**Background**

University robotics groups want an adult-sized walking humanoid to run their own software on, in rooms built for people. Most can't build one. We are a start-up and need our first robots in laboratories within the year, where students will work on them daily.

**Goals**

- Walk on level indoor floors and dry paved paths.
- Stand with its crown at 1.5 m or more, and pass upright under a 2.0 m door frame with everything it carries.
- Weigh 55 kg.
- Reach at least 600 mm from shoulder to fingertip, and hold 2 kg in each hand with the arm stretched out.
- Keep its grasp when power is cut.
- Detect obstacles all round, know its position outdoors, and show its state to bystanders.
- Run users' code without putting the walking control at risk.
- Work for an hour on a charge. One person with hand tools changes the batteries within ten minutes.

**Constraints**

- The supply is 48 V nominal and never exceeds 60 V, so that students may work near it.
- Someone beside the robot and someone at a distance must each be able to cut drive power. The computers stay on, and the robot must not drop abruptly.
- It must hang from a laboratory gantry during trials.
- A faulty joint must be replaceable as a unit in the customer's laboratory.
- We will build 30 a year, to sell for no more than 800,000 yuan each.
- The maker is a small precision machining shop. It has no money for moulds or dies, and two fitters assemble every robot.

## Design

**What one leg has to hold**

The hardest steady load comes in walking, when one leg carries everything. I take 55 kg plus 2 kg in each hand, 59 kg in all. The robot walks with its knees bent 46° and its hips 23°, so the knee lies 400 × sin 23° = 156 mm ahead of the line from hip to ankle. That asks 59 × 9.81 × 0.156 = 90 N m of the knee.

A gear ratio of 100:1 would let the motors be small, but a motor's inertia felt at the joint grows with the square of the ratio. At 100:1 a landing foot would meet sixteen times the inertia that it meets at 25:1. I choose two equal planetary stages of 5:1 behind a wide, short outer-rotor motor. The large motor gives 3.2 N m rated and 10.8 peak. Through 25:1 at 93 % that is 74 and 251 N m.

At the knee, where a linkage takes another 5 %, the same motor would give 70 N m, which is too little. The knee therefore gets the same reducer and bearings with a 22 mm motor stack in place of 16 mm, for 99 N m rated and 300 peak. A small size, 26 and 74 N m, serves shoulders, arm twists, elbows and ankles.

That makes 19 drives a robot and 570 a year, nearly all one assembly job in two sizes, which suits two fitters. Complete bought joints would leave the lathes idle and put another maker's margin into the price 19 times. I buy motors, gear sets and bearings. The shop turns the housings from 7075 tube and the end shields and rear covers from 6061, then drills them on the mill. Each drive has its own driver board and two encoders, so one cable of power and data can run from drive to drive.

**Keeping the knee's motor out of the knee**

A drive on the knee axis is the simple layout. But the knee's motor, gears and crossed roller weigh about 1.4 kg, and 400 mm below the hip they add 1.4 × 0.4² = 0.22 kg m² to every swing of the leg. I put the drive on the hip pitch axis instead, and work the knee through a 38 mm crank, a 400 mm rod and an equal lever. This is a parallelogram, so its ratio stays 1:1.

The lever stands at the front of the knee, so carrying the body pulls on the rod and can't buckle it. It is square to the rod at 60° of bend. At both ends of the 0 to 120° travel only half its length counts, and the rod's force at peak torque is 316 / (0.038 × 0.5) = 16.6 kN. Beside each bush the eye has two walls of 4 × 10 mm, so the mean stress is 16,600 / 80 = 208 MPa. 6061 yields near 275 MPa and leaves little for the hole's edge, so rods and leg frames are 7075, milled from plate or flat bar. The edge sees at least twice the mean, close to the yield of 7075 too. How many such peaks the eye outlives must be worked out before release, and its walls thickened if they are too few.

Unsupported, that force would act 29.5 mm ahead of the drive's output bearing and tilt it with 490 N m. The crank pin is therefore held between the crank and a cheek, and the crank has a journal in an outboard bearer on the thigh frame. The crank cheeks are 42CrMo4. Pins are case-hardened 16MnCr5, ground, in PTFE-lined bushes.

The ankle works the same way, from a small drive high in the shank.

Stacking the hip and knee drives side by side costs width: the leg planes are 406 mm apart. With the leg upright, the foot stands 115.5 mm outboard of the hip roll axis, which asks 59 × 9.81 × 0.1155 = 67 N m of a drive rated at 74.

I leave out ankle roll. It would add two drives to the price and put mass at the end of the leg. The foot is a 30 mm wide milled blade with two rubber pads, and sideways balance comes from hip roll and from where the next step lands.

**Turning at the waist, not the neck**

A two-axis neck would aim the head's camera and lidar, but not the arms. A waist that turns ±135° aims cameras and arms together, so the head stands fixed on two posts. The legs' power leads must cross this joint. Four 3.6 mm cores and two signal cables pass through a 10 mm PTFE liner in the hollow waist drive and twist as it turns.

The pelvis is one 7075 milling that takes the waist output and both hip yaw drives. The torso is two laser-cut 4 mm bulkheads with milled 6061 shelves screwed between them. Its loads are lower, and most of it is flat work.

Two 24 V, 18 Ah packs in series give 864 Wh. One pack of that energy would weigh 5.8 kg; these weigh 2.9 kg each and slide in from the left onto fixed plugs.

The covers are PA12, laser-sintered with 2.5 mm walls. At 30 sets a year this needs no mould. Those too long for the printer's chamber are built leaning or along its diagonal.

**Two kilograms at arm's length**

With the arm raised sideways, the load in the palm hangs 613 mm from the shoulder roll axis: 2 × 9.81 × 0.613 = 12 N m. The drive's rated 26 N m leaves 14 for the arm itself. I estimate the arm at 5.2 kg, so its centre of mass must lie within 14 / (5.2 × 9.81) = 0.27 m of the shoulder.

The small drive is 78 mm across and can't go into a forearm box of 62 × 74 mm. Forearm twist and wrist bend use bought servos rated at 4 N m, and the load needs 2 × 9.81 × 0.093 = 1.8 N m. A crossed roller ring carries the forearm, so the twist servo gives torque only.

Tendons from the forearm would make slimmer fingers but need tension to hold a grasp. I use a bought lead-screw actuator for each finger, which locks itself. Its 100 N acts on at least 6.1 mm of lever, for 0.61 N m. A crossed link curls the fingertip.

**Putting it together, and taking a joint out**

Each drive is built on the bench. The waist drive joins torso base to pelvis, then the hips are built outward. The inner thigh shell goes over the knee drive first. Then the thigh frame closes that drive as its bearing cap, drawn up by eight M5 tie bolts. Shanks, the other leg shells, torso, electronics, covers, head and arms follow.

Fourteen drives are held by a groove in the housing and a clamp. To change one, the fitter unplugs it, takes off the clamp and undoes its output screws. At some joints those screws lie behind the next drive or link, which has to come off first. Three M4 screws key each large clamp to its housing. With no help from friction they would carry 251 / 0.051 = 4.9 kN, about 190 MPa in shear. A small clamp has a single M3, which would carry 74 / 0.038 = 1.9 kN, about 390 MPa; class 10.9 yields in shear near 540. Waist and ankle drives are held by their caps, which sunk screws of their own keep on the housing. The knee drive is the slow one, because the leg's linkage has to come apart first. The hip pitch drive is slow too, since its output screws lie behind the knee drive.

**Where it stands against the brief**

- **Height:** met. The crown is at 1.69 m in the walking stance, and the antenna mast at 1.81 m with straight legs.
- **Mass:** missed. My sum of the links is about 63 kg, 8 over. With 4 kg in the hands, and without the 3 kg below the knee, the knee needs 98 of its 99 N m. Hip roll needs 76 N m against 74 rated, for the length of a step. Taken half the time, that heats the motor like a steady 76 × √0.5 = 54 N m. A deep crouch on one leg is possible only briefly. Even without its 5.8 kg of packs the robot would be too heavy, so I must ask the buyer: may it weigh 63 kg? The first robot must go on the scales, for the knee has only 1 N m to spare.
- **Walking:** to be tested. The ankle's 70 N m peak moves 67 kg of weight only 107 mm forward, where the front pad begins, though the toe is at 178 mm. Without ankle roll, a still foot gives the robot only the pads' 28 mm of width to balance on sideways. A gait within these limits has to be worked out, and tried on paving as well as on floors.
- **Reach:** met. From the shoulder roll axis it is 523 mm to the wrist and 181 to the fingertip, 704 in all against 600.
- **2 kg a hand:** to be tested, once the arm is weighed. A handle hung in the fingers is the easy case. At its pad the thumb presses with only 0.61 / 0.037 = 16 N, so a smooth 2 kg object held by the fingertips may slip. It needs a friction coefficient of 19.6 / (2 × 16) = 0.6, which has to be measured on the pads' rubber; if it is less, the thumb needs a stronger actuator.
- **Grasp without power:** met for finger and thumb bending. The thumb's sideways swing has a gear servo and may give way, so it is to be tested.
- **Obstacles all round:** missed. The lidar hangs under the head, and each neck post hides about 36°. Turning the waist uncovers those sectors in turn. A depth camera on each side of the head must watch what the post there hides; its USB supply has to be worked out.
- **Position and display:** met, by a satellite antenna on the mast and a 54 × 43 mm chest display.
- **Users' code:** met in hardware. It has its own computer, apart from the one that walks the robot. The limits on what it may command are software, still to be tested.
- **One hour:** to be tested. The average draw must stay below 864 W.
- **Battery change:** to be timed. It takes four cover screws and two latches. The left arm hangs in the packs' way and has no brakes. A stay comes with the robot to prop it aside, as it could fall on someone's hands. Without packs the legs go limp too, so the robot must first hang from the gantry.
- **Voltage:** charging ends at 57.4 V. A braking resistor cuts in at 58.5 V, and its hold below 60 V is to be tested.
- **Stop:** met for cutting drive power, missed for not dropping abruptly in mid-step. A rear button and a radio receiver each open the contactor, and the computers stay on. There are no brakes. The drivers short the motor windings so that the robot sinks, and how gently is to be tested. Halted in mid-step on one foot 28 mm wide it would topple, so a timed safety relay must leave the drives on just long enough to put both feet down and crouch. The arms' stop line must not wait for it, or an arm could go on pressing someone. The relay's wiring has to be worked out, and that time found on the gantry.
- **Gantry:** to be tested. Two M8 eyes of 140 kg each suit the hanging weight. They stand 45 mm behind the waist's axis, for the head reaches back to 35 mm, and straps that rose straight from 30 mm would touch it. A strap 6 mm thick, shackled flat to them, passes 7 mm behind it. The head's rearmost point is some 160 mm above the eyes, so a robot that leans back by about 2.5° still brings its head against the straps, and a backward fall must be among the trials. Catching a fall needs its own trial, and a shock absorber in the straps that gives below one eye's 140 kg; those made for people hold 200.
- **Joint replacement:** met in part. Twelve of the clamped drives come out whole. The hip pitch drives do too, but only once the knee drive has been opened. The screws that hold the waist and ankle drives in the robot also pass through their bearing caps, which would open as the drives come off. Two M4 screws in the waist's cap and three M3 in each ankle's, with their heads sunk 0.2 mm, keep them shut. The legs' leads must first be drawn out of the waist drive and the torso lifted off the pelvis, which lies only 6 mm below that drive's screws. The ankle drive's crank must come off first. The knee drive is missed as a closed unit, since the thigh frame is its cap. Its spare is the whole leg, one for each side, dearer but released by the hip pitch drive's clamp.
- **Price:** not costed. Shop-made drives in two sizes, printed covers, the fixed head, the missing ankle roll and the bought wrist servos serve it. Whether the robot can sell for 800,000 yuan must be worked out from quoted parts and shop hours.
- **Thirty a year, the first within the year:** not shown. Two fitters have some twelve calendar days for each robot and its 19 drives, so the first assembly must be timed.

Two wear points remain. The knee rod's bushes see 16,600 / (16 × 9) = 115 MPa at peak, and the waist leads twist and warm up in a tight bore. Both need endurance runs before the first delivery.

The model that follows doesn't yet have the head's side cameras, the timed relay or the arms' own stop line. These, and the straps' shock absorber, must be settled before its release. The spare legs and the arm's stay need no change to it, but must be ready by the first delivery.

design.py (build123d, millimetres) builds the pieces and their assembly, and ends with product, the parts list, where each made piece names the folder of its shop programs. Its other words: bodies: what moves as one, the first standing still; joins: how the copies of a body hold; joints: a tree, each at 0 in the pose drawn; loops: pins that close a linkage; couples: gears, screws, belts and cables; cables: drawn only; order: each copy with the way it comes from, and how far; show: about six seconds of the product at work; yearly: how many are made in a year; spec: the ratings, loads, sizes and flows of such a product; drives: what moves each axis; tools: tool points with their payload; balances: it walks, flies, swims or balances. Part 1 of 6:

FILE: design.py
"""X is the robot's left, y its back, z up; limbs are drawn as left ones and mirrored."""

import math
from bisect import bisect
from collections import defaultdict, namedtuple
from contextlib import contextmanager, nullcontext
from dataclasses import dataclass, replace
from functools import cache, wraps
from itertools import accumulate

from build123d import *


# ---------------------------------------------------------------- Skeleton
HIP_OUT, HIP_DOWN, HIP_AHEAD, LEG_OUT = 87.5, 174, 39.5, 115.5
THIGH, SHANK, ANKLE_HIGH = 400, 400, 70
SHOULDER_OUT, SHOULDER_HIGH, SHOULDER_TILT = 155, 430, 25
ROLL_OUT, ROLL_DOWN, TWIST_DOWN = 56.5, 16.5, 150
ELBOW_DOWN, ELBOW_AHEAD, FOREARM_LINK, WRIST_DOWN = 182, 18.5, 66, 125

# The stance, from straight limbs.
LEGS_IN, HIP_BENT, KNEE_BENT = 2.5, 23, 46
ArmPose = namedtuple("ArmPose", "pitch roll twist elbow forearm wrist curl thumb_swing thumb_curl")
ARM_POSE = {"left": ArmPose(-26, 9, 2, 86, 50, -12, 22, 35, 10), "right": ArmPose(-26, 6, 2, 68, 12, 0, 15, 20, 10)}


# ---------------------------------------------------------------- Joint drives
# Each is an outer-rotor motor behind two equal planetary stages of 24, 36 and 96 teeth, with four planets in each.
TEETH = (24, 36, 96)
RATIO = (1 + TEETH[2] // TEETH[0]) ** 2
# faces: of the first and second stage; collar and key: the ring's front and its four round keys; recess and plate: the carrier before and behind the flange's back
Gear = namedtuple("Gear", "module faces long body collar key recess plate")
Motor = namedtuple("Motor", "stator stack turns bore magnet iron rated peak nm_per_amp")  # turns: the windings' overhang; torques in N m
Ball = namedtuple("Ball", "name bore od wide")
Wave = namedtuple("Wave", "thick squeeze")  # of the rotor bearings' wave spring
# pitch and hole: of the two power pins; signals: the four small pins that stand beside them
Connector = namedtuple("Connector", "name deep wide high plug nose pitch hole signals cable")
BUS = Connector("Bus", 12, 16, 5.5, 12, 4, pitch=5, hole=1.9, signals=True, cable=5)  # Amass XT30 (2+4)
POWER = Connector("Power", 16, 20, 8.5, 16, 6, pitch=7.2, hole=3, signals=True, cable=8)  # Amass XT60 (2+4)
MAIN = Connector("Main", 20, 22, 11, 20, 8, pitch=10.9, hole=4.2, signals=False, cable=6)  # Amass XT90, with a lead to each pin
ARM_BUS, PIN_INSET = BUS._replace(name="Upright bus"), 3
# Molex Micro-Fit 3.0 and Mini-Fit Jr. latch, and a plug goes only into a header with its number of ways.
Header = namedtuple("Header", "name deep wide high plug nose pitch ways")
MICRO_FIT = {ways: Header(f"Micro-Fit {ways}", 10, 1.5 * ways + 3.6, 7.4, 10, 7, 3, ways) for ways in (2, 4, 6, 8, 10)}
MINI_FIT = {ways: Header(f"Mini-Fit {ways}", 12.8, 2.1 * ways + 1.2, 9.6, 10, 9, 4.2, ways) for ways in (2, 4, 6, 8, 10)}


@dataclass(frozen=True)
class Drive:
    name: str
    family: str  # the drive whose reducer, output flange, bearings and code rings it has
    od: float
    cap_at: float  # front of the bearing cap
    ring_at: float  # front of the crossed roller ring
    ring: tuple  # its bore, outside and width
    seal: tuple
    gear: Gear
    motor: Motor
    hub: tuple  # of the rotor shaft: the sun's flange, its screws' circle, the depth of their thread
    balls: tuple  # the rotor's front and rear bearing
    wave: Wave
    tube: tuple  # wire tube: outside, bore
    shield: tuple  # end shield: thickness, the room for the board's underside
    code_d: float  # the encoders' code rings
    board_d: float
    board_circle: float
    board_room: float
    lead: tuple  # the motor's three leads: from the axis, diameter
    plugs: tuple  # inlet and outlet
    mouth: float  # of their sockets
    groove: tuple  # clamp groove: depth of its middle, width
    pilot: float
    dowel: tuple  # diameter, length, radius, how far it stands out
    out_circle: float
    cap_circle: float
    lug: tuple  # clamp screws: from the axis, half width of the lugs, height of the seat

    gear_at = property(lambda s: s.ring_at + s.ring[2])
    gear_end = property(lambda s: s.gear_at + s.gear.long)
    disc_at = property(lambda s: s.gear_end + AIR)
    stack_at = property(lambda s: s.disc_at + DISC + AIR + s.motor.turns)
    stack_end = property(lambda s: s.stack_at + s.motor.stack)
    shield_at = property(lambda s: s.stack_end + s.motor.turns + AIR)
    board_at = property(lambda s: s.shield_at + s.shield[0])
    back_at = property(lambda s: s.board_at - SPIGOT - SHIELD_FLANGE)  # the housing's rear face
    front_ball_at = property(lambda s: s.disc_at + DISC + s.hub[2] + 0.5)
    rear_ball_at = property(lambda s: s.board_at - CODE_GAP - CODE_RING[1] - s.balls[1].wide)
    rear_ball_end = property(lambda s: s.rear_ball_at + s.balls[1].wide)
    code_at = property(lambda s: s.board_at + BOARD + CODE_GAP)  # the face of the output's code ring
    floor_at = property(lambda s: s.board_at + s.board_room)
    cover_at = property(lambda s: s.floor_at + COVER_FLOOR)
    length = property(lambda s: s.board_at + 10)
    rotor_d = property(lambda s: s.motor.stator + 2 * (AIR_GAP + s.motor.magnet + s.motor.iron))
    disc_d = property(lambda s: s.rotor_d - 2 * s.motor.iron)
    bore = property(lambda s: math.ceil(s.rotor_d + AIR))
    seat_r = property(lambda s: s.od / 2 - GROOVE_DEEP)
    notch = property(lambda s: s.plugs[0].wide + 0.5)  # half the width of the sockets' room
    sockets = property(lambda s: [(kind, Pos(s.mouth, k * s.notch / 2)) for kind, k in zip(s.plugs, (-1, 1))])


AIR, AIR_GAP, DISC, SPIGOT, SHIELD_FLANGE, UNDER_BOARD, BOARD, COVER_FLOOR = 1, 0.5, 2, 1.5, 2, 3, 1.6, 1.7
GROOVE_DEEP, PILOT_HIGH, CLAMP_WALL, CLAMP_GAP, COUPLING_FLOOR, KEEPER = 1, 2, 5, 1, 10.2, 2
TIGHT, SLIP, EASY, BOND = 0.03, 0.04, 0.15, 0.06  # on the diameter: press fit, pilot, wide spigot, glue line
SEAT, JOURNAL, BUSH_OVERSIZE = 0.015, 0.01, 0.04  # the grip of a ball bearing's seat (N7) and shaft (m5), and of a wrapped bush
CODE_RING, CODE_GAP = (1.2, 3.2), 1.3  # its disc, and with its hub; from the board, which leaves 0.4 over the encoder chip
CODE_HUB, CODE_SLIT, CODE_KEY = (6, 4), 0.4, (2.5, 1.5)  # the output ring's clamp hub: wall, width; its slits; its key: width, length
CODE_CLAMPED = CODE_RING[0] + CODE_SLIT + CODE_HUB[1]
WAVE_ROOM, WAVE_WIDE, WAVES, SUN_FLANGE = 1, 2, 4, 2.5
RETAINER, RETAINER_GROOVE = (1.6, 0.5, 5), (0.5, 0.6)  # the ring behind the rear bearing: wall, thickness, gap; its groove: depth, width
PHASE_ANGLES, SENSOR_ANGLE, BRIDGE_R, HEAT_PAD = (90, 180, 270), 135, 35, (17, 6, 1.5)
GEAR_EFFICIENCY, LINKAGE_EFFICIENCY = 0.93, 0.95
# At peak torque the air gaps carry 65, 59 and 60 kPa of shear, and the second stages' tooth roots 400, 500 and 380 MPa.
LARGE = Drive("Large", "Large", od=104, cap_at=4, ring_at=10, ring=(70, 86, 8), seal=(72, 80, 4), gear=Gear(0.8, (4.5, 12), 23, 83.5, 8, 8, 7, 2),
              motor=Motor(81, 16, 2.5, 50, 2, 1.75, rated=3.2, peak=10.8, nm_per_amp=0.18), hub=(38, 30, 6), balls=(Ball("6804", 20, 32, 7), Ball("6803", 17, 26, 5)),
              wave=Wave(0.5, 0.5), tube=(13, 11), shield=(5.5, 78), code_d=35, board_d=89, board_circle=83, board_room=3.8, lead=(30, 3), plugs=(POWER, POWER), mouth=46,
              groove=(33, 18), pilot=24, dowel=(5, 20, 17, 5), out_circle=54, cap_circle=94, lug=(57, 63, 14))
KNEE_MOTOR = replace(LARGE, name="Knee", od=108, motor=LARGE.motor._replace(stack=22, rated=4.5, peak=13.6), plugs=(POWER, BUS), cap_circle=99.5)
SMALL = Drive("Small", "Small", od=78, cap_at=3, ring_at=7, ring=(50, 61, 5), seal=(52, 57, 2.5), gear=Gear(0.55, (3, 8), 17, 59, 5, 6, 3.5, 2),
              motor=Motor(58, 10, 2, 34, 1.5, 1.5, rated=1.15, peak=3.2, nm_per_amp=0.2), hub=(28, 21, 4), balls=(Ball("6802", 15, 24, 5), Ball("6801", 12, 21, 5)),
              wave=Wave(0.35, 0.4), tube=(7, 5), shield=(5, 54), code_d=30, board_d=65, board_circle=59, board_room=5, lead=(24.5, 2), plugs=(BUS, BUS), mouth=31,
              groove=(19, 12), pilot=16, dowel=(3, 16, 12, 4), out_circle=38, cap_circle=69, lug=(43, 48, 11))

# ---------------------------------------------------------------- Pelvis and hips
WAIST_FACE, YAW_FACE, ROLL_FACE, PITCH_FACE = 10, -84, 26, 18.5  # output faces: z, z, y behind the yaw axis, x outside the roll axis
PELVIS = (120, 108, 72)
PELVIS_POCKET = (60, 96, 66)
YAW_DISC, YAW_DISC_THICK, ROLL_FOOT, ROLL_NOTCH = 76, 13, 72, (21, 1)
PELVIS_COVER = (208, -14, -72, -84)  # width, top, bottom, front
LINER, LINER_FLANGE, LINER_OUT = (10, 10.8), 18, 6  # PTFE sleeve in the waist's wire tube: bore, outside; its flange; how far it stands out below
BELL_MOUTH = 4  # the radius over which the legs' leads enter it

# ---------------------------------------------------------------- Legs: x runs down the link, y to its back, z outboard
KNEE_FACE = PITCH_FACE + KNEE_MOTOR.floor_at + COUPLING_FLOOR - LEG_OUT
KNEE_CRANK, LEVER_SEAT, KNEE_LEVER_AT = 38, 20, 210  # the lever's direction on the shank
ANKLE_CRANK, HEEL_LUG_RISE, ANKLE_DRIVE, ANKLE_FACE = 30, 6, (135, 16), 0
ANKLE_ROD = math.hypot(SHANK - ANKLE_DRIVE[0], ANKLE_DRIVE[1])
BUSH_FLANGE, END_PLAY, PIN_ROOT, ROD_GAP = 1, 0.1, 0.5, 0.5
# The rods swell toward their middles against buckling
Rod = namedtuple("Rod", "long pin bush wide eye_r half belly")
KNEE_ROD = Rod(THIGH, 16, 18, 10, eye_r=13, half=6.5, belly=9.5)
HEEL_ROD = Rod(ANKLE_ROD, 10, 12, 8, eye_r=9, half=4.5, belly=7)


@dataclass(frozen=True)
class Crank:
    """Its pin is shut in between the web and a cheek, and its journal runs in a bearer on two posts of the frame"""

    name: str
    drive: Drive
    rod: Rod
    arm: float
    face: float  # z of the drive's output
    web: float
    cheek: float
    bridge: tuple  # it carries the cheek: radius at the journal, length, radius at the tail
    dowel: tuple  # in the tail
    screw: tuple  # size, length, from the axis
    posts: tuple  # x of the bearer's screws; the first stands in the round post
    post_screw: tuple  # size, length, grip

    rod_z = property(lambda c: c.face + c.web + ROD_GAP)
    cheek_z = property(lambda c: c.rod_z + c.rod.wide + ROD_GAP)
    top = property(lambda c: c.cheek_z + c.cheek)
    bearer_z = property(lambda c: c.top + END_PLAY + BUSH_FLANGE)
    post_wide = property(lambda c: 2 * c.post_screw[0] + 3)


KNEE_LINKAGE = Crank("Knee", KNEE_MOTOR, KNEE_ROD, KNEE_CRANK, KNEE_FACE, 10, 5, (10.5, 28, 6.5), (6, 12), (5, 16, 16.5), (-48, 67.5, 97.5), (6, 16, 4))
ANKLE_LINKAGE = Crank("Ankle", SMALL, HEEL_ROD, ANKLE_CRANK, ANKLE_FACE, 8, 4, (9, 20, 4.5), (4, 10), (3, 10, 12), (-37, 38, 68), (5, 12, 2.5))
# A pin is pressed into the lower link's hub, and runs in a flanged bush in each cheek; inside and outside are the z of the cheeks' inner faces
Pivot = namedtuple("Pivot", "name bore od long flange seat inside outside thick cheek_r hub")
KNEE = Pivot("Knee", 15, 17, 9, 23, seat=20, inside=-22, outside=KNEE_LINKAGE.bearer_z, thick=10, cheek_r=25, hub=(-20, KNEE_LINKAGE.rod_z - ROD_GAP))
ANKLE = Pivot("Ankle", 12, 14, 7, 20, seat=16, inside=-9.1, outside=9.1, thick=7.5, cheek_r=16, hub=(-7.5, 7.5))
HEEL_COLLAR, HEEL_WASHER, HEEL_NUT = 16, (5.3, 15, 1.2), (8, 4.7)  # ISO 7093 washers and an ISO 4032 nut, M5
THIGH_DISC_R, THIGH_WEB, THIGH_BEAM, THIGH_TOP = 57, (KNEE_FACE - 13, KNEE_FACE - 0.5), (60, 340), 4
THIGH_RIBS, THIGH_BOSS = (102, 142, 200, 268), (285, -8, 32)
SHANK_TOP, SHANK_HEAD_END, SHANK_BOSS = 2, 85, (318, 355)
FOOT_WIDE, TOE, HEEL, PAD = 30, 178, 84, (68, 28, 5)
WALL = 2.5  # of printed shells
THIGH_ROWS = [(-62, -62, 62, -55, 39.5, 6, 0), (6, -62, 62, -55, 39.5, 6, 0), (70, -62, 49, -55, 44, 6, 0), (130, -63, 49, -53, 48, 6, 0), (200, -62, 52, -50, 50, 6, 0),
              (300, -58, 51, -45, 47, 6, 0), (360, -56, 47, -41, 44, 6, 0), (390, -55, 41, -40.6, 42, 6, 0), (446, -54.5, 38, -40.2, 41.5, 6, 0)]
THIGH_ENDS = dict(start=(62, "z"), end=(44, "z"))
SHANK_ROWS = [(45, -46, 34, -37, 42, 6, 0), (90, -50, 55, -38, 44, 6, 0), (135, -52, 70, -39, 46, 6, 0), (180, -52, 65, -39, 46, 6, 0), (225, -50, 53, -39, 45, 6, 0),
              (300, -45, 50, -39, 41, 6, 0), (380, -37, 44, -35, 35, 6, 0), (426, -34, 40, -32, 32, 6, 0)]
SHANK_ENDS = dict(end=(36, "z"))
SHANK_LID = (75, 20)  # where the shell's top crosses the link's axis, and its slope
SHANK_BUMP_R, SHANK_BUMP_LONG, SHANK_BUMP_ROUND = 49, 16, 10
SHANK_SWELL = (((128, 8), 52), ((160, 4), 46), 1.5)  # the round swelling of the outer shell: two circles, and its height
HIP_CAP_D, HIP_CAP_AT, VENT_D, VENT_PITCH = 102, 43, 7.5, 13
SEAM_LINE, THIGH_JOG = (0.8, 0.6), (-8, -32)  # width and depth of a drawn seam; where the thigh's front seam turns inboard, and how far
SHANK_SEAM, ANKLE_DRAIN = ((222, -55), (232, -9)), (384, 14)  # the seam across the outer shank shell's front half, and the hole beside the ankle
KNEE_RELIEF = [(THIGH + 14, -22), (460, -22), (460, 60), (THIGH - 24, 60), (THIGH - 24, 14, 8), (THIGH + 14, 14, 12)]  # the ankle's cable swings through it

# ---------------------------------------------------------------- Torso, from the waist
FRAME_HALF, BULKHEAD, FRAME_OUT = 56, 4, 122
BASE_Z, TOP_Z, TOP_HALF, SHELF_Z, SHELF = (6, 18), (458, 468), 102, (120, 216, 312), 8
MOUNT_DEEP, MOUNT_POST, MOUNT_SCREWS = 46, (20, 14, 61), (30, 54)  # posts: high, wide, behind the output; screws: down, behind
BATTERY, HANDLE = (243.5, 111, 87.5), (76, 14, 13)
BATTERY_SOCKET_Z, DOCK, DOCK_Y, DOCK_BAR, LATCH = 68, (12, 4), 47, 24, (8, 28, 5)  # the dock's rails: width, thickness, from the middle
SIDE_SCREW_Y = 29
MAIN_SWITCH_Z, PANEL_HOLE, BUTTON_HIGH = 102, 16, 5
GUARD = (18.6, 22.6, 5)  # the collar round the main switch: bore, outside, how far it stands out from the cover and the button
CHEST_HALF, CHEST_LOW, CHEST_TOP, CHEST_SEAM, BACK = 136, 18, 474, -68, 118
YOKE = (78, -135, 365)  # where the black strips meet
STRIP_FOOT = (CHEST_HALF, -80, 65)
BROW = (58, -138, 436)
BREAST_TOP, BREAST_CREASE, BREAST_FOOT = (62, -186, 327), (-174, 240), (116, -112, CHEST_LOW)
TOP_SEAM, REAR_SEAM, SIDE_LOW, SEAM, GLUE = 396, 80, 58, 0.4, 0.1
SIDE_SLOT = (120, 15)  # along the side covers' foot
WING = (168, 335, 390, 412)  # tip, foot, height of the tip, top
WING_SEAM, WING_HOLE = 352, (143, 380)  # on its front: z; x and z
DISPLAY, DISPLAY_Z, CHEST_WINDOW, CHEST_CAMERA_Z = (54, 43), 279, (92, 27), 402
LIGHT_BAR, LIGHT_BAR_Z, SPEAKER_AT, CHEST_VENT_Z = (5, 100), 147, (-46, 195), 57
CAMERA, CAMERA_HOLES = (90, 25, 25), 45
FAN, FAN_HOLES = (60, 15), 50
POWER_BOARD, POWER_BOARD_AT, POWER_BOARD_HOLES, SPACER = (144, 130), (42, 215), (134, 120), 8
# The power board's sockets, by the torso's x and z; the lying ones also by the way that they look. Sockets of one kind are wired alike
UPRIGHT_SOCKETS = {"right arm": (ARM_BUS, -8, 270), "left arm": (ARM_BUS, 92, 270), "right hand": (MICRO_FIT[4], 10, 270), "left hand": (MICRO_FIT[4], 74, 270),
                   "motion computer": (MICRO_FIT[6], 26, 270), "network": (MICRO_FIT[2], 40, 270), "user computer": (MICRO_FIT[2], 51, 270), "lidar": (MICRO_FIT[2], 62, 270),
                   "rear fan": (MICRO_FIT[2], 86, 157), "chest fan": (MICRO_FIT[2], 97, 157), "stop button": (MICRO_FIT[8], -19, 254), "radio stop": (MICRO_FIT[8], 102, 252),
                   "charging inlet": (MICRO_FIT[10], 14, 244), "coil": (MINI_FIT[2], 104, 237), "main switch": (MINI_FIT[4], 104, 221), "converter 12": (MINI_FIT[6], 102, 205),
                   "converter 24": (MINI_FIT[8], 101, 189), "brake resistor": (MINI_FIT[10], 99, 173)}
LYING_SOCKETS = {"lower battery": (MAIN, -30, 207, 180), "upper battery": (MAIN, -30, 233, 180), "contactor": (MAIN, -8, 150, 270),
                 "right leg": (POWER, 20, 150, 270), "left leg": (POWER, 44, 150, 270), "waist": (POWER, 68, 150, 270)}
TRUNK_CLIP_Z, TRUNK_WINDOW, CHARGING_AT = 126, ((35, 107), (108, 22)), (86, 330)
STOP_AT, STOP_PAD, REAR_FAN_AT = (-78, 345), (56, 5), (0, 60)
Unit = namedtuple("Unit", "size at front")  # a boxed unit on a bulkhead: x, z, y size
UNITS = {"Motion computer": Unit((120, 110, 40), (10, 345), False), "Contactor": Unit((40, 44, 38), (-88, 96), False),
         "Converter 24 V": Unit((58, 44, 28), (-50, 50), False), "Converter 12 V": Unit((58, 44, 28), (50, 50), False),
         "Satellite receiver": Unit((50, 60, 18), (-38, 265), True), "Radio stop receiver": Unit((50, 60, 18), (38, 265), True),
         "Network switch": Unit((90, 56, 20), (0, 345), True), "Brake resistor": Unit((66, 27, 24), (0, 125), True)}
USER_COMPUTER, EAR, EAR_THICK = (100, 90, 45), 10, 2.5
MAST_AT, MAST_LEAN, MAST_LONG, MAST_D, MAST_WALL, MAST_BASE, ANTENNA = (84, 36), (15, 4), 262, 8, 2, (38, 24), (38, 42)  # it leans back, and out
EYE_AT, WHIP_AT, TOP_PORT = (48, 45), (64, 0), (0, 14, 36)  # straps from the eyes pass behind the head
ANTENNA_FLUTES = 12

# ---------------------------------------------------------------- Head
HEAD_AT, POST_AT, POST, POST_SLIM, POST_FOOT = (0, -45, 554), (41, -42), (14, 26), 11, 32
HEAD_PLATE, HEAD_PLATE_Z, LIDAR, LIDAR_Y = (112, 100, 8), 52, (65, 38, 50, 22), -12
DECK, VISOR_TOP, GRILLE, GRILLE_Z, GRILLE_Y, EAR_CAP = 102, 138, (110, 27), 66, -69, (56, 4, 76, 82)
BROW_ARCH, CHEEK_SEAM = (64, 11), [(-28, DECK + 1), (-50, 62), (-56, -5)]  # the face rises into the visor: half its width, its height
JAW_FROM, JAW_RISE = -70, 13  # the lower rim rises toward the back
GRILLE_SLOTS = (16, 6.4, 3.4)  # number, pitch, width; they run on as flutes in the slope above the grille
HEAD_ROWS = [(0, -82, 82, -70, 83, (3.4, 4), 0), (55, -81, 81, -79, 84, (3.4, 4), 0), (DECK, -76, 76, -80, 80, (3.4, 4), 0)]
HOOD_ROWS = [(DECK, -76, 76, -80, 80, (3.4, 4), 0), (120, -73, 73, -76, 86, (4, 4), 0), (133, -71, 71, -68, 94, (5, 4), 0), (153, -69, 69, -62, 96, (5, 4), 0)]

# ---------------------------------------------------------------- Arms and hands
LINK_WIDE, LINK_Y, LINK_ROUND, ARM_FOOT = 58, (-41, -54), 10, 50
LINK_POCKET = (38, 76, 8, 72)  # in the shoulder link's back: size, and its middle from the roll axis
UPPER_ARM, ARM_SPIGOT = (61, 55, 120, 48), 12  # top, bottom, length, bore
FOREARM_PLATE, FOREARM_DISC, FOREARM_FLANGE, ARM_FLOOR = 10, 48, 8, 8
SERVO, HORN, HORN_CIRCLE = (40, 38, 10), (33, 4), 22  # wrist servo: side, length, corner
TWIST_RING, TWIST_SERVO_DOWN = (30, 41, 5), 8.5  # the crossed roller that carries forearm box, hand and load
TWIST_CAP, TWIST_HOUSING = (45, 55, 3), (51, 10, 29)  # its cap; its housing: thickness, and its shoulder and end below the link
SERVO_LONG = SERVO[1] + 2 * HORN[1] + 1
CONTROLLER = (SERVO[0], 30, 32)
BOX, BOX_GAP, BOX_CONTROLLER, BOX_INLET, BOX_OUTLET = (62, 74, 103), 1.5, 74, (-22.5, -50), (24, -79)
BOX_BUTTON = (18, 15, -32)  # the round cap on each shell: diameter, y, z
PALM_ROOT, KNUCKLE, PALM_HALF, PALM_THICK, PALM_BACK = 29, (104, 2.5), 39, 26, -10.3
FINGER_PITCH, FINGER_WIDE, TONGUE, PROXIMAL, DISTAL = 20, 15, 10.4, 38, 40
FINGER_ARM, FINGER_RANGE, ACTUATOR, ACTUATOR_FRONT, ACTUATOR_LUG = 7.5, 70, (38, 11), 13, 3
ACTUATOR_PIVOT = (-ACTUATOR_FRONT - ACTUATOR[0] - ACTUATOR_LUG, -6)  # from the knuckle; the actuator swings there, so that its rod takes no side load
ACTUATOR_THRUST, ACTUATOR_PLUG = (100, 150), (3, 2.5, 5)  # rated and peak; JST SH, three ways
LINK_ROOT, LINK_TIP, MIDDLE_JOINT = (8, 132), (7, -150), (PROXIMAL, 1.5)  # radius and angle of the link's two pins
THUMB_AXIS, THUMB_HUB, THUMB_ROOT, THUMB_LONG, THUMB_LEAN, THUMB_SERVO = (16, -26), (32, 54), 41, 62, 20, (30, 12)
# The thumb's hub swings between two lugs of the palm, with a flanged bush in each
Bush = namedtuple("Bush", "bore od long flange collar")
THUMB_BUSH, THUMB_PIN_LONG, THUMB_PIN_SEAT = Bush(4, 5.5, 4, 9.5, 0.75), 12, 3.95
THUMB_LUGS, THUMB_LUG_THICK = (THUMB_HUB[0] - 1, THUMB_HUB[1] + 1), (4.5, 3.5)  # x of their inner faces
FINGER_PAD, FINGER_HUB = (12, 9, 1.5), (6, 10, 34)
PLAY = 0.3  # between printed pieces that move
HAND_CABLE = 4


# ================================================================ Sketches, holes and lofts
PITCH = {2: 0.4, 2.5: 0.45, 3: 0.5, 4: 0.7, 5: 0.8, 6: 1, 8: 1.25}
CLEARANCE = {2: 2.4, 2.5: 2.9, 3: 3.4, 4: 4.5, 5: 5.5, 6: 6.6}
CAP_HEAD = {2: 3.8, 2.5: 4.5, 3: 5.5, 4: 7, 5: 8.5, 6: 10}
COUNTERBORE = {2: 4.5, 2.5: 5.5, 3: 6.5, 4: 7.5, 5: 9.5, 6: 11}
SCREW_NAMES = {"ISO4762": "Screw", "ISO10642": "Countersunk screw", "ISO7380": "Button screw"}
INSERT_LONG = 6
UP, DOWN = (Align.CENTER, Align.CENTER, Align.MIN), (Align.CENTER, Align.CENTER, Align.MAX)
Drilling = namedtuple("Drilling", "kind at along d depth through")
_open_pieces = []


def piece(make):
    """Builds a piece once, and keeps its drilled holes and its turned profile with it for the shop."""

    @cache
    @wraps(make)
    def made(*sizes):
        _open_pieces.append({"holes": [], "profile": None})
        shape = make(*sizes)
        shape.features = _open_pieces.pop()
        return shape

    return made


def frame(at=(0, 0, 0), z=(0, 0, 1), x=None):
    return Plane(origin=at, z_dir=z, x_dir=x or ((1, 0, 0) if abs(z[0]) < 0.9 else (0, 1, 0))).location


def point(place, *local):
    return (place * Pos(*local)).position


def way(place, *local):
    return point(place, *local) - place.position


def polar(r, angle, about=(0, 0)):
    return about[0] + r * math.cos(math.radians(angle)), about[1] + r * math.sin(math.radians(angle))


def both(*half):
    """A closed outline from its half on the +x side."""
    return [*half, *((-p[0], *p[1:]) for p in reversed(half) if p[0])]


def both_y(*half):
    return [*half, *((p[0], -p[1], *p[2:]) for p in reversed(half) if p[1])]


def outline(points, mode=Mode.ADD):
    """Adds a polygon of (x, y) or (x, y, corner radius) to the open sketch."""
    face = Face(Wire.make_polygon([(*p[:2], 0) for p in points]))
    for x, y, r in (p for p in points if len(p) > 2):
        face = face.fillet_2d(r, [face.vertices().sort_by_distance((x, y, 0))[0]])
    add(face, mode=mode)


def belt(a, ra, b, rb):
    """Adds two circles and the tangents between them to the open sketch."""
    turn = math.degrees(math.atan2(b[1] - a[1], b[0] - a[0]))
    open_by = math.degrees(math.acos((ra - rb) / math.dist(a, b)))
    outline([polar(ra, turn + open_by, a), polar(ra, turn - open_by, a), polar(rb, turn - open_by, b), polar(rb, turn + open_by, b)])
    for centre, r in ((a, ra), (b, rb)):
        with Locations(centre):
            Circle(r)


def blend(sketch, radius):
    """Rounds the sketch's inside corners, as a cutter leaves them."""
    shape = sketch.sketch_local
    inside = lambda v: sum(any(f.is_inside((*polar(0.3, 7 + 15 * k, (v.X, v.Y)), 0)) for f in shape.faces()) for k in range(24))
    if corners := [v for v in shape.vertices() if inside(v) > 13]:
        fillet(corners, radius)


def block(xs, ys, zs, mode=Mode.ADD):
    with Locations((min(xs), min(ys), min(zs))):
        Box(*(abs(b - a) for a, b in (xs, ys, zs)), align=Align.MIN, mode=mode)


def pegs(places, d, z0, z1, mode=Mode.ADD):
    with Locations(*(p * Pos(0, 0, min(z0, z1)) for p in places)):
        Cylinder(d / 2, abs(z1 - z0), align=UP, mode=mode)


def turned(*points):
    """Revolves a profile of (diameter, z) or (diameter, z, chamfer) about Z."""
    corners, profile = [Vector(p[0] / 2, p[1]) for p in points], []
    for k, (p, here) in enumerate(zip(points, corners)):
        beside = (corners[k - 1], corners[(k + 1) % len(corners)])
        profile += [here + (other - here).normalized() * p[2] for other in beside] if len(p) > 2 else [here]
    with BuildSketch(Plane.XZ, mode=Mode.PRIVATE) as half:
        outline([(v.X, v.Y) for v in profile])
    revolve(half.sketch, axis=Axis.Z)
    _open_pieces[-1]["profile"] = [(v.X, v.Y) for v in profile]


def note(kind, places, d, top, depth, through=False):
    _open_pieces[-1]["holes"] += [Drilling(kind, tuple(point(p, 0, 0, top)), tuple(way(p, 0, 0, -1)), d, depth, through) for p in places]


def drill(places, d, depth, top=0, kind="drill", through=True):
    """Holes down each place's Z; kind: drill, ream, flat (flat-bottomed) or bore (with a lead-in)."""
    pegs(places, d, top - depth, top, Mode.SUBTRACT)
    note(kind, places, d, top, depth, through)
    if kind == "bore":
        with Locations(*(p * Pos(0, 0, top) for p in places)):
            Cone(d / 2, d / 2 + 0.4, 0.4, align=DOWN, mode=Mode.SUBTRACT)


@dataclass(frozen=True)
class Bolts:
    """Screws whose places lie on the face where the thread begins, Z toward the head; grip is what they pass before it."""

    size: float
    length: float
    grip: float
    places: tuple
    head: str = "ISO4762"

    name = property(lambda s: f"{SCREW_NAMES[s.head]} M{s.size:g}x{s.length:g}")

    def moved(self, by):
        return replace(self, places=tuple(by * p for p in self.places))

    def within(self, place):
        return self.moved(place.inverse())


def circle_of(d, count, z=0, start=0, flip=False):
    return tuple(Rot(0, 0, start + 360 / count * k) * Pos(d / 2, 0, z) * Rot(180 * flip, 0, 0) for k in range(count))


def radial(r, angles, z):
    return tuple(Rot(0, 0, a) * frame((r, 0, z), (1, 0, 0)) for a in angles)


def clear(bolts, sunk=0, under=0):
    """Clearance holes, counterbored sunk above the heads' seats, and run on by under."""
    if sunk:
        drill(bolts.places, COUNTERBORE[bolts.size], sunk, bolts.grip + sunk, "flat", False)
    proud = 0.2 * (bolts.head == "ISO10642")
    drill(bolts.places, CLEARANCE[bolts.size], bolts.grip + proud + under, bolts.grip + proud)
    if proud:
        mouth = 2.24 * bolts.size + 2 * proud
        with Locations(*(p * Pos(0, 0, bolts.grip + proud) for p in bolts.places)):
            Cone(1, mouth / 2, mouth / 2 - 1, align=DOWN, mode=Mode.SUBTRACT)
        note("sink", bolts.places, mouth, bolts.grip + proud, 0)


def tap(bolts, through=0):
    """Tapped holes: blind, with room under the screws' tips, or through that thickness."""
    pitch = PITCH[bolts.size]
    depth = through or math.ceil(2 * (bolts.length - bolts.grip + 1.6 * pitch)) / 2
    pegs(bolts.places, bolts.size, -depth, 0, Mode.SUBTRACT)
    if not through:
        pegs(bolts.places, bolts.size - pitch, -depth - 2 * pitch, -depth, Mode.SUBTRACT)
    note("tap", bolts.places, bolts.size, 0, depth, bool(through))


def insert_holes(bolts):
    pegs(bolts.places, bolts.size + 1, -max(INSERT_LONG, bolts.length - bolts.grip) - 1.5, 0, Mode.SUBTRACT)


def threads_of(*patterns):
    """The tapped holes of a bought unit, from (bolts, depth)."""
    return [{"male": False, "d": b.size, "pitch": PITCH[b.size], "from": list(p.position), "to": list(point(p, 0, 0, -depth))} for b, depth in patterns for p in b.places]


def other_hand(shape, about=Plane.XZ):
    with BuildPart() as part:
        add(mirror(shape, about, mode=Mode.PRIVATE))
    flip = lambda v: tuple(Vector(v) - about.z_dir * 2 * Vector(v).dot(about.z_dir))
    _open_pieces[-1]["holes"] += [h._replace(at=flip(h.at), along=flip(h.along)) for h in shape.features["holes"]]
    return part.part


def section(x, y0, y1, z0, z1, n, mid):
    """The outline across X at x: y0 to y1 wide at height mid, z0 to z1 high. n: 2 an ellipse, 6 nearly square; (above, below)."""
    y, half, edges = (y0 + y1) / 2, (y1 - y0) / 2, []
    for high, power in zip((z1 - mid, z0 - mid), n):
        turns = [k * math.pi / 200 for k in range(201)]
        rise = [abs(math.sin(t)) ** (2 / power) if 0 < k < 200 else 0 for k, t in enumerate(turns)]
        fine = [(x, y + half * math.copysign(abs(math.cos(t)) ** (2 / power), math.cos(t)), mid + high * r) for t, r in zip(turns, rise)]
        run = [0, *accumulate(math.dist(a, b) for a, b in zip(fine, fine[1:]))]
        spots = [(bisect(run, s := run[-1] * k / 12) - 1, s) for k in range(1, 12)]
        between = [Vector(fine[i]) + (Vector(fine[i + 1]) - Vector(fine[i])) * ((s - run[i]) / (run[i + 1] - run[i])) for i, s in spots]
        ways = [Vector(0, 0, sign * high).normalized() * (run[-1] / 12) for sign in (1, -1)]
        edges.append(Edge.make_spline([Vector(fine[0]), *between, Vector(fine[-1])], ways, parameters=list(range(13)), scale=False))
    return edges


def rounded(row, depth, how):
    """Rows that close an end over depth: a barrel about "z", or "flat" with an edge of that radius."""
    x, y0, y1, z0, z1, n, mid = row
    y, out = (y0 + y1) / 2, []
    for f in (0.12, 0.2, 0.3, 0.4, 0.5, 0.6, 0.7, 0.8, 0.87, 0.93, 0.97, 0.99, 1):
        fy, fz = {"z": (f, 1 - (1 - f) ** 4 * 0.5), "flat": (1, 1)}[how]
        edge = abs(depth) * (1 - f) * (how == "flat")
        out.append((x + depth * (1 - math.sqrt(1 - f * f)), y + (y0 - y) * fy + edge, y + (y1 - y) * fy - edge, mid + (z0 - mid) * fz + edge, mid + (z1 - mid) * fz - edge, n, mid))
    return out


def even(rows):
    """Rows at even steps, on curves that pass through the given ones and never overshoot them."""
    flat = [(*r[:5], *(r[5] if isinstance(r[5], tuple) else (r[5], r[5])), r[6]) for r in rows]
    steps = [math.hypot(b[0] - a[0], max(abs(v - u) for u, v in zip(a[1:5], b[1:5]))) for a, b in zip(flat, flat[1:])]
    rates = [[(v - u) / h for u, v in zip(a, b)] for a, b, h in zip(flat, flat[1:], steps)]
    slopes = [rates[0], *([2 * p * q / (p + q) if p * q > 0 else 0 for p, q in zip(a, b)] for a, b in zip(rates, rates[1:])), rates[-1]]
    out, count = [], min(max(round(sum(steps) / 15), 14), 36)
    for i in range(count):
        s, k = i * sum(steps) / (count - 1), 0
        while k < len(steps) - 1 and s > steps[k]:
            s, k = s - steps[k], k + 1
        t, h = s / steps[k], steps[k]
        r = [(1 + 2 * t) * (1 - t) ** 2 * a + t * (1 - t) ** 2 * h * p + t * t * (3 - 2 * t) * b + t * t * (t - 1) * h * q for a, b, p, q in zip(flat[k], flat[k + 1], slopes[k], slopes[k + 1])]
        out.append((*r[:5], (r[5], r[6]), r[7]))
    return out


def body(rows, wall=0.0, start=None, end=None, side=0, at=Plane.XY):
    """A smooth solid along X through rows (x, y0, y1, z0, z1, n, mid). With wall: the room inside it. side: only what lies above (1) or below (-1) mid."""
    if wall:
        slope = lambda k, i: (rows[min(k + 1, len(rows) - 1)][i] - rows[max(k - 1, 0)][i]) / (rows[min(k + 1, len(rows) - 1)][0] - rows[max(k - 1, 0)][0])
        rows = [(r[0], *(r[i] + wall * math.hypot(1, slope(k, i)) * (1 if i % 2 else -1) for i in range(1, 5)), r[5], r[6] - side) for k, r in enumerate(rows)]
    for sign, how in ((1, start), (-1, end)):
        first, rest = (rows[0], rows[1:]) if sign > 0 else (rows[-1], rows[-2::-1])
        first = (first[0] + sign * (wall if how else -bool(wall)), *first[1:])
        rows = ((rounded(first, sign * max(how[0] - wall, 1), how[1]) if how else [first]) + rest)[::sign]
    wires = []
    for r in even(rows):
        edges = section(*r)
        wires.append(at * Wire([edges[side < 0], Edge.make_line((r[0], r[1], r[6]), (r[0], r[2], r[6]))] if side else edges))
    return Solid.make_loft(wires)


def facet(a, b, c, inside):
    """The plane through three points, looking away from inside."""
    normal = (Vector(b) - Vector(a)).cross(Vector(c) - Vector(a)).normalized()
    return Vector(a), normal if normal.dot(Vector(a) - Vector(inside)) > 0 else -normal


def faceted(facets, depth, radius):
    """The body that lies depth under these facets and their mirror images, with its edges rounded."""
    solid = Solid.make_box(900, 900, 900, Plane((-450, -450, -200)))
    for at, normal in facets:
        for s in (1, -1) if abs(normal.X) > 1e-6 else (1,):
            n = Vector(s * normal.X, normal.Y, normal.Z)
            solid = solid.split(Plane(Vector(s * at.X, at.Y, at.Z) - n * depth, z_dir=n), Keep.BOTTOM)
    return solid.fillet(radius - depth, solid.edges()) if radius > depth else solid


# ================================================================ Standard parts
# Screws have plain shanks and no chamfers, and bearings are two rings without balls or cages
@piece
def make_screw(head, d, length):
    with BuildPart() as screw:
        if head == "ISO10642":
            top, key = 0, 0.62 * d
            turned((0, 0), (2.24 * d, 0), (d, -0.62 * d), (d, -length), (0, -length))
        elif head == "ISO7380":
            top, key = 0.55 * d, 0.64 * d
            turned((0, top), (0.9 * d, top), (1.6 * d, 0.3 * d), (1.9 * d, 0.08 * d), (1.9 * d, 0), (d, 0), (d, -length), (0, -length))
        else:
            top, key = d, 0.8 * d
            turned((0, d), (CAP_HEAD[d], d), (CAP_HEAD[d], 0), (d, 0), (d, -length), (0, -length))
        with BuildSketch(Plane.XY.offset(top)):
            RegularPolygon(key / 2, 6, major_radius=False)
        extrude(amount=-0.4 * d, mode=Mode.SUBTRACT)
    return screw.part


@piece
def make_dowel(d, length):
    with BuildPart() as pin:
        turned((0, 0), (d, 0, 0.1 * d), (d, length, 0.1 * d), (0, length))
    return pin.part


@piece
def make_ring(bore, od, z0, z1):
    with BuildPart() as ring:
        turned((bore, z0), (od, z0), (od, z1), (bore, z1))
    return ring.part


def inner_ring_od(bore, od):
    return round(bore + 0.32 * (od - bore), 1)


def make_inner_ring(bore, od, wide):
    return make_ring(bore, inner_ring_od(bore, od), 0, wide)


def make_outer_ring(bore, od, wide):
    return make_ring(inner_ring_od(bore, od) + 0.3, od, 0, wide)


# ================================================================ Joint drive: Z is the output's axis, the clamp lies toward +X, the sockets' frame turns in steps
# shut: the cap's own screws, in a drive that is mounted by its cap; they lie alike on both sides of X, as the right ankle's drive is turned over
DriveBolts = namedtuple("DriveBolts", "out carrier cap shut mount sun cover board key lug")


@cache
def bolts_of(s):
    large = s is not SMALL
    cap_holes = circle_of(s.cap_circle, 8 if large else 6, -s.ring_at - 1, 22.5 if large else 30)
    cover_holes = circle_of((s.od + s.bore) / 2, 6 if large else 4, -s.back_at, 30 if large else 45, True)
    return DriveBolts(
        out=Bolts(*((6, 16, 6) if large else (4, 12, 4)), circle_of(s.out_circle, 6, 0, 30)),
        carrier=Bolts(*((6, 12, 4.5) if large else (4, 8, 4)), circle_of(s.out_circle, 6, s.gear.recess - s.gear_at)),
        cap=Bolts(*((4, 12, 3) if large else (3, 8, 2)), cap_holes),
        shut=Bolts(*((4, 12, 2.8) if large else (3, 8, 1.8)), circle_of(s.cap_circle, 2 if large else 3, -s.ring_at - 1, 90 if large else 60)),
        mount=Bolts(*((4, 20, 11) if large else (3, 12, 7)), cap_holes),
        sun=Bolts(3, 8 if large else 6, SUN_FLANGE - 0.2, circle_of(s.hub[1], 4, -s.disc_at - DISC), "ISO10642"),
        cover=Bolts(3, 16, s.cover_at - s.back_at, cover_holes),
        board=Bolts(3, 6, BOARD, circle_of(s.board_circle, 3, -s.board_at, 60, True), "ISO7380"),
        key=Bolts(*((4, 12) if large else (3, 10)), CLAMP_WALL - 0.2, radial(s.seat_r, (-40, 0, 40) if large else (0,), -s.groove[0]), "ISO10642"),
        lug=Bolts(*((5, 25) if large else (4, 20)), s.lug[2] + CLAMP_GAP / 2, tuple(frame((-CLAMP_GAP / 2, y, -s.groove[0]), (1, 0, 0)) for y in (-s.lug[0], s.lug[0]))))


# The knee drive has no clamp: eight tie bolts draw thigh frame, housing, end shield and coupling together, and a dowel at each end clocks them.
COUPLING_AT, COUPLING_END = KNEE_MOTOR.board_at - SPIGOT, KNEE_MOTOR.floor_at + COUPLING_FLOOR
TIE_SEAT, TIE_DOWEL = 5.7, (5, 10)
TIE_BOLTS = Bolts(5, 80, COUPLING_AT - TIE_SEAT, circle_of(KNEE_MOTOR.cap_circle, 9, -COUPLING_AT)[1:])
TIE_DOWELS = [Pos(-KNEE_MOTOR.cap_circle / 2, 0, -KNEE_MOTOR.ring_at - 1), Pos(-KNEE_MOTOR.cap_circle / 2, 0, -KNEE_MOTOR.back_at) * Rot(180, 0, 0)]
SHORT_OUT_BOLTS = replace(bolts_of(LARGE).out, length=14, grip=4)
KNEE_KEEPER_BOLTS = Bolts(3, 8, 3, tuple(frame((KNEE_MOTOR.od / 2, 0, z - KNEE_MOTOR.back_at), (1, 0, 0)) for z in (4, 12)))


def band(s):
    """The clamp's z in the drive's frame."""
    return -s.groove[0] - s.groove[1] / 2 + 0.05, -s.groove[0] + s.groove[1] / 2 - 0.05


def output_holes(s, place, thick, through=False, bolts=None):
    """The pilot, dowel hole and counterbored holes of a link that is bolted to a drive's output."""
    bolts, under = (bolts or bolts_of(s).out).moved(place), place * Rot(180, 0, 0)
    drill([under], s.pilot + SLIP, thick if through else PILOT_HIGH + 0.5, kind="bore", through=through)
    drill([under * Pos(s.dowel[2], 0)], s.dowel[0] + 0.1, s.dowel[3] + 0.5, through=False)
    clear(bolts, sunk=thick - bolts.grip)


def flange_mount(s, place, recess, thick):
    """The seat of a drive that is held by its cap: the recess, the way for the output, and the screws' holes."""
    drill([place * Pos(0, 0, -s.cap_at - recess) * Rot(180, 0, 0)], s.od + EASY, recess, kind="bore", through=False)
    pegs([place], s.seal[0] + 4, -s.cap_at, thick - s.cap_at, Mode.SUBTRACT)
    bolts, cap = bolts_of(s).mount, s.ring_at + 1 - s.cap_at
    clear(replace(bolts, grip=bolts.grip - cap).moved(place * Pos(0, 0, cap)), sunk=thick + cap - bolts.grip)


def ring_keys(s, z):
    """The four round keys on the ring gear's collar, which take the reducer's reaction."""
    return circle_of(s.ring[1], 4, z, 45)


@piece
def make_housing(s):
    b, front, back, collar, body = bolts_of(s), -s.ring_at - 1, -s.back_at, -s.gear_at - s.gear.collar, s.gear.body + SLIP
    g0, g1 = -s.groove[0] + s.groove[1] / 2, -s.groove[0] - s.groove[1] / 2
    groove = [] if s is KNEE_MOTOR else [(s.od, g0), (2 * s.seat_r, g0), (2 * s.seat_r, g1), (s.od, g1)]
    with BuildPart() as housing:
        turned((s.ring[1], front, 0.3), (s.od, front, 0.3), *groove, (s.od, back, 0.3), (s.bore, back, 0.4), (s.bore, 5 - s.gear_end), (body, 5 - s.gear_end),
               (body, collar, 0.3), (s.ring[1], collar))
        pegs(ring_keys(s, 0), s.gear.key, collar, front, Mode.SUBTRACT)
        if s is KNEE_MOTOR:
            for end in (Pos(0, 0, COUPLING_AT + front), Pos(0, 0, COUPLING_AT + back) * Rot(180, 0, 0)):  # drilled from both ends
                drill([p * end for p in TIE_BOLTS.places], CLEARANCE[TIE_BOLTS.size], (front - back) / 2 + 0.5, through=False)
            for place, deep in zip(TIE_DOWELS, (TIE_DOWEL[1] / 2, (TIE_DOWEL[1] - SHIELD_FLANGE) / 2)):
                drill([place], TIE_DOWEL[0], deep, kind="ream", through=False)
            tap(KNEE_KEEPER_BOLTS, through=(s.od - s.bore) / 2 + 0.2)
        else:
            tap(b.cap)
            tap(b.shut)
            tap(b.cover)
            tap(b.key, through=s.seat_r - s.gear.body / 2 + 0.2)
    return housing.part


@piece
def make_bearing_cap(s):
    front, back, lip = -s.cap_at, -s.ring_at - 1, -s.ring_at + s.seal[2] + 0.5
    with BuildPart() as cap:
        turned((s.seal[0] + 2, front), (s.od, front, 0.5), (s.od, back, 0.3), (s.ring[1] + SLIP, back, 0.3), (s.ring[1] + SLIP, -s.ring_at),
               (s.seal[1], -s.ring_at, 0.3), (s.seal[1], lip), (s.seal[0] + 2, lip))
        clear(bolts_of(s).cap, sunk=bolts_of(s).cap.size)
        clear(bolts_of(s).shut, sunk=bolts_of(s).shut.size + 0.2)
    return cap.part


def register(s):
    """The diameter of the carrier's hub, which the output flange sits on."""
    return s.ring[0] - (6 if s is SMALL else 8)


@piece
def make_output_flange(s):
    b, bore, back, web = bolts_of(s), s.tube[0] + BOND, 0.2 - s.gear_at, s.gear_at - s.gear.recess
    with BuildPart() as flange:
        turned((bore, PILOT_HIGH, 0.3), (s.pilot, PILOT_HIGH, 0.4), (s.pilot, 0), (s.seal[0], 0, 0.8), (s.seal[0], -s.ring_at), (s.ring[0], -s.ring_at),
               (s.ring[0], back, 0.4), (register(s), back, 0.3), (register(s), -web), (bore, -web))
        tap(b.out, through=web)
        clear(b.carrier, sunk=web - b.carrier.grip)
        drill([Pos(s.dowel[2], 0)], s.dowel[0], web, kind="ream")
    return flange.part


@piece
def make_rotor_shaft(s):
    """A disc that carries the magnet ring and the sun, on a shaft that runs in the end shield's hub."""
    (front, rear), bore, disc, hub = s.balls, s.tube[0] + 1, s.disc_d - BOND, s.hub[0] + 3
    face, back, seat, tail = -s.disc_at, -s.disc_at - DISC, -s.front_ball_at, CODE_GAP + 0.2 - s.board_at
    with BuildPart() as shaft:
        turned((bore, back), (s.hub[0], back), (s.hub[0], face, 0.3), (disc, face, 0.2), (disc, back, 0.2), (hub, back), (hub, seat + 0.5), (front.bore + 2.5, seat + 0.5),
               (front.bore + 2.5, seat), (front.bore + JOURNAL, seat), (front.bore + JOURNAL, seat - front.wide), (front.bore - 0.5, seat - front.wide - 0.5),
               (front.bore - 0.5, -s.rear_ball_at), (rear.bore + JOURNAL, -s.rear_ball_at), (rear.bore + JOURNAL, tail, 0.3), (bore, tail))
        tap(bolts_of(s).sun, through=s.hub[2])
    return shaft.part


def lead_places(s, z):
    return [Pos(*polar(s.lead[0], angle), z) for angle in (*PHASE_ANGLES, SENSOR_ANGLE)]


@piece
def make_end_shield(s):
    """Its hub carries the stator and both rotor bearings, so that the motor comes out in one piece."""
    b, (front, rear), hub, spigot = bolts_of(s), s.balls, s.motor.bore - BOND, s.board_d + 1 - SLIP
    nose, web, flange, floor = -s.front_ball_at, -s.shield_at, -s.back_at - SHIELD_FLANGE, UNDER_BOARD - s.board_at
    spring, seat, groove = nose - front.wide - WAVE_ROOM, rear.od - SEAT, rear.od + 2 * RETAINER_GROOVE[0]
    g0, g1 = -s.rear_ball_end - RETAINER_GROOVE[1], -s.rear_ball_end
    with BuildPart() as shield:
        turned((front.od + SLIP / 2, nose, 0.3), (hub, nose, 0.5), (hub, -s.stack_end), (hub + 3, -s.stack_end), (hub + 3, web), (s.bore - SLIP, web, 0.4), (s.bore - SLIP, -s.back_at),
               (s.od, -s.back_at, 0.2), (s.od, flange, 0.2), (spigot, flange), (spigot, -s.board_at, 0.3), (s.shield[1], -s.board_at), (s.shield[1], floor), (seat, floor, 0.3),
               (seat, g0), (groove, g0), (groove, g1), (seat, g1), (seat, -s.rear_ball_at), (rear.od - 3, -s.rear_ball_at), (rear.od - 3, spring), (front.od + SLIP / 2, spring))
        drill(lead_places(s, web), s.lead[1] + 1, web - floor)
        block((0, s.od), (-s.notch, s.notch), (-s.board_at, flange), Mode.SUBTRACT)  # room for the sockets' pins
        tap(b.board, through=s.shield[0])
        if s is KNEE_MOTOR:
            clear(replace(TIE_BOLTS, grip=SHIELD_FLANGE))
            drill([TIE_DOWELS[1] * Rot(180, 0, 0)], TIE_DOWEL[0] + 0.1, SHIELD_FLANGE)
        else:
            clear(replace(b.cover, grip=SHIELD_FLANGE))
    return shield.part


@piece
def make_wave_spring(s):
    """It presses the front bearing's outer ring, which slides in its seat, forward: the large one with 104 N, the small one with 74."""
    middle = (s.balls[0].od - 0.5 - WAVE_WIDE) / 2
    with BuildPart() as spring:
        sections = []
        for k in range(9):
            with BuildSketch(Plane.XZ.rotated((0, 0, 45 * k / WAVES)), mode=Mode.PRIVATE) as strip:
                with Locations((middle, s.wave.thick / 2 + (wave_free(s) - s.wave.thick) * math.sin(math.pi * k / 8) ** 2)):
                    Rectangle(WAVE_WIDE, s.wave.thick)
            sections.append(strip.sketch)
        wave = loft(sections, ruled=True, mode=Mode.PRIVATE)
        with PolarLocations(0, WAVES):
            add(wave)
    return spring.part


def wave_free(s):
    return WAVE_ROOM + s.wave.squeeze


@piece
def make_retaining_ring(s):
    """It shuts the rear bearing in, which stops the rotor 0.3 short of the encoder chip."""
    od = s.balls[1].od + 2 * RETAINER_GROOVE[0]
    wall, thick, gap = RETAINER
    with BuildPart() as ring:
        turned((od - 2 * wall, 0), (od, 0), (od, -thick), (od - 2 * wall, -thick))
        block((0, od), (-gap / 2, gap / 2), (-thick, 0), Mode.SUBTRACT)
    return ring.part


def tube_step(s):
    return s.tube[0] - 0.5


@piece
def make_wire_tube(s):
    """It turns with the output, and carries the output's code ring behind the board. The legs' trunk runs through the waist's."""
    seat, end, step = -s.code_at, 0.5 - s.length, tube_step(s) - SLIP
    flare = [0.3] if s is LARGE else []
    with BuildPart() as tube:
        turned((s.tube[1], PILOT_HIGH, *flare), (s.tube[0], PILOT_HIGH, 0.3), (s.tube[0], seat), (step, seat), (step, end, 0.2), (s.tube[1], end, *flare))
        block((-CODE_KEY[0] / 2, CODE_KEY[0] / 2), (-s.tube[0], 0), (end, end + key_notch(s)), Mode.SUBTRACT)
    return tube.part


def key_notch(s):
    """The depth of the notch in the wire tube's end, which the code ring's key goes into."""
    return s.length - s.code_at - CODE_CLAMPED + CODE_KEY[1]


def socket_room(s, to):
    with BuildSketch(Plane.XY.offset(SPIGOT - s.board_at), mode=Mode.PRIVATE) as room:
        inner = s.mouth - s.plugs[0].deep - 0.5
        outline(both_y((inner, s.notch), (s.od, s.notch)))
        with Locations(*((inner + 1.5, k * (s.notch - 1.5)) for k in (1, -1))):
            Circle(2.2)  # the cutter's way into the corners
    extrude(room.sketch, amount=s.board_at - SPIGOT - to, mode=Mode.SUBTRACT)

def cover_inside(s, to):
    """The profile of the room for the board and the output's code ring, from a hole of that diameter at the back to the spigot."""
    ring, hub, hub_d = -s.code_at - CODE_RING[1] - 1, -s.code_at - CODE_CLAMPED - 0.5, tube_step(s) + 2 * CODE_HUB[0] + 1.5
    return [(to, hub), (hub_d, hub), (hub_d, ring), (s.code_d + 2, ring), (s.code_d + 2, -s.floor_at), (s.board_d + 1, -s.floor_at), (s.board_d + 1, SPIGOT - s.board_at, 0.3)]


@piece
def make_rear_cover(s):
    """The large one is the heat sink of the driver's transistors."""
    b, hole, step, boss = bolts_of(s), s.tube[0] + 1, s.bore - 3, s.code_d + 12
    steps = [(step, -s.cover_at), (step, -s.cover_at - 1.5, 0.8), (boss, -s.cover_at - 1.5)]
    with BuildPart() as cover:
        turned((s.od, SPIGOT - s.board_at, 0.2), (s.od, -s.cover_at, 0.5), *steps, (boss, -s.length, 0.8), (hole, -s.length, 0.5), *cover_inside(s, hole))
        socket_room(s, s.length)
        clear(replace(b.cover, grip=b.cover.grip - SHIELD_FLANGE).moved(Pos(0, 0, -SHIELD_FLANGE)))
    return cover.part


@piece
def make_knee_coupling():
    """The knee drive's rear cover, which is bolted to the hip pitch output."""
    s, out = KNEE_MOTOR, Pos(0, 0, -COUPLING_END)
    with BuildPart() as coupling:
        turned((s.od, -COUPLING_AT, 0.2), (s.od, -COUPLING_END, 2), (s.pilot + SLIP, -COUPLING_END, 0.4), *cover_inside(s, s.pilot + SLIP))
        clear(SHORT_OUT_BOLTS.moved(out), sunk=COUPLING_FLOOR - SHORT_OUT_BOLTS.grip)
        drill([out * Pos(s.dowel[2], 0) * Rot(180, 0, 0)], s.dowel[0] + 0.1, s.dowel[3] + 0.5, through=False)
        socket_room(s, s.board_at + BOARD + s.plugs[0].high + 0.5)
        tap(TIE_BOLTS)
        drill([TIE_DOWELS[1] * Pos(0, 0, SHIELD_FLANGE) * Rot(180, 0, 0)], TIE_DOWEL[0] + 0.1, TIE_DOWEL[1] / 2, through=False)
    return coupling.part


def keeper_bolts(s):
    """The two cover screws beside the sockets, which also hold the plug keeper."""
    b = bolts_of(s).cover
    return replace(b, grip=b.grip + KEEPER, places=(b.places[0], b.places[-1]))
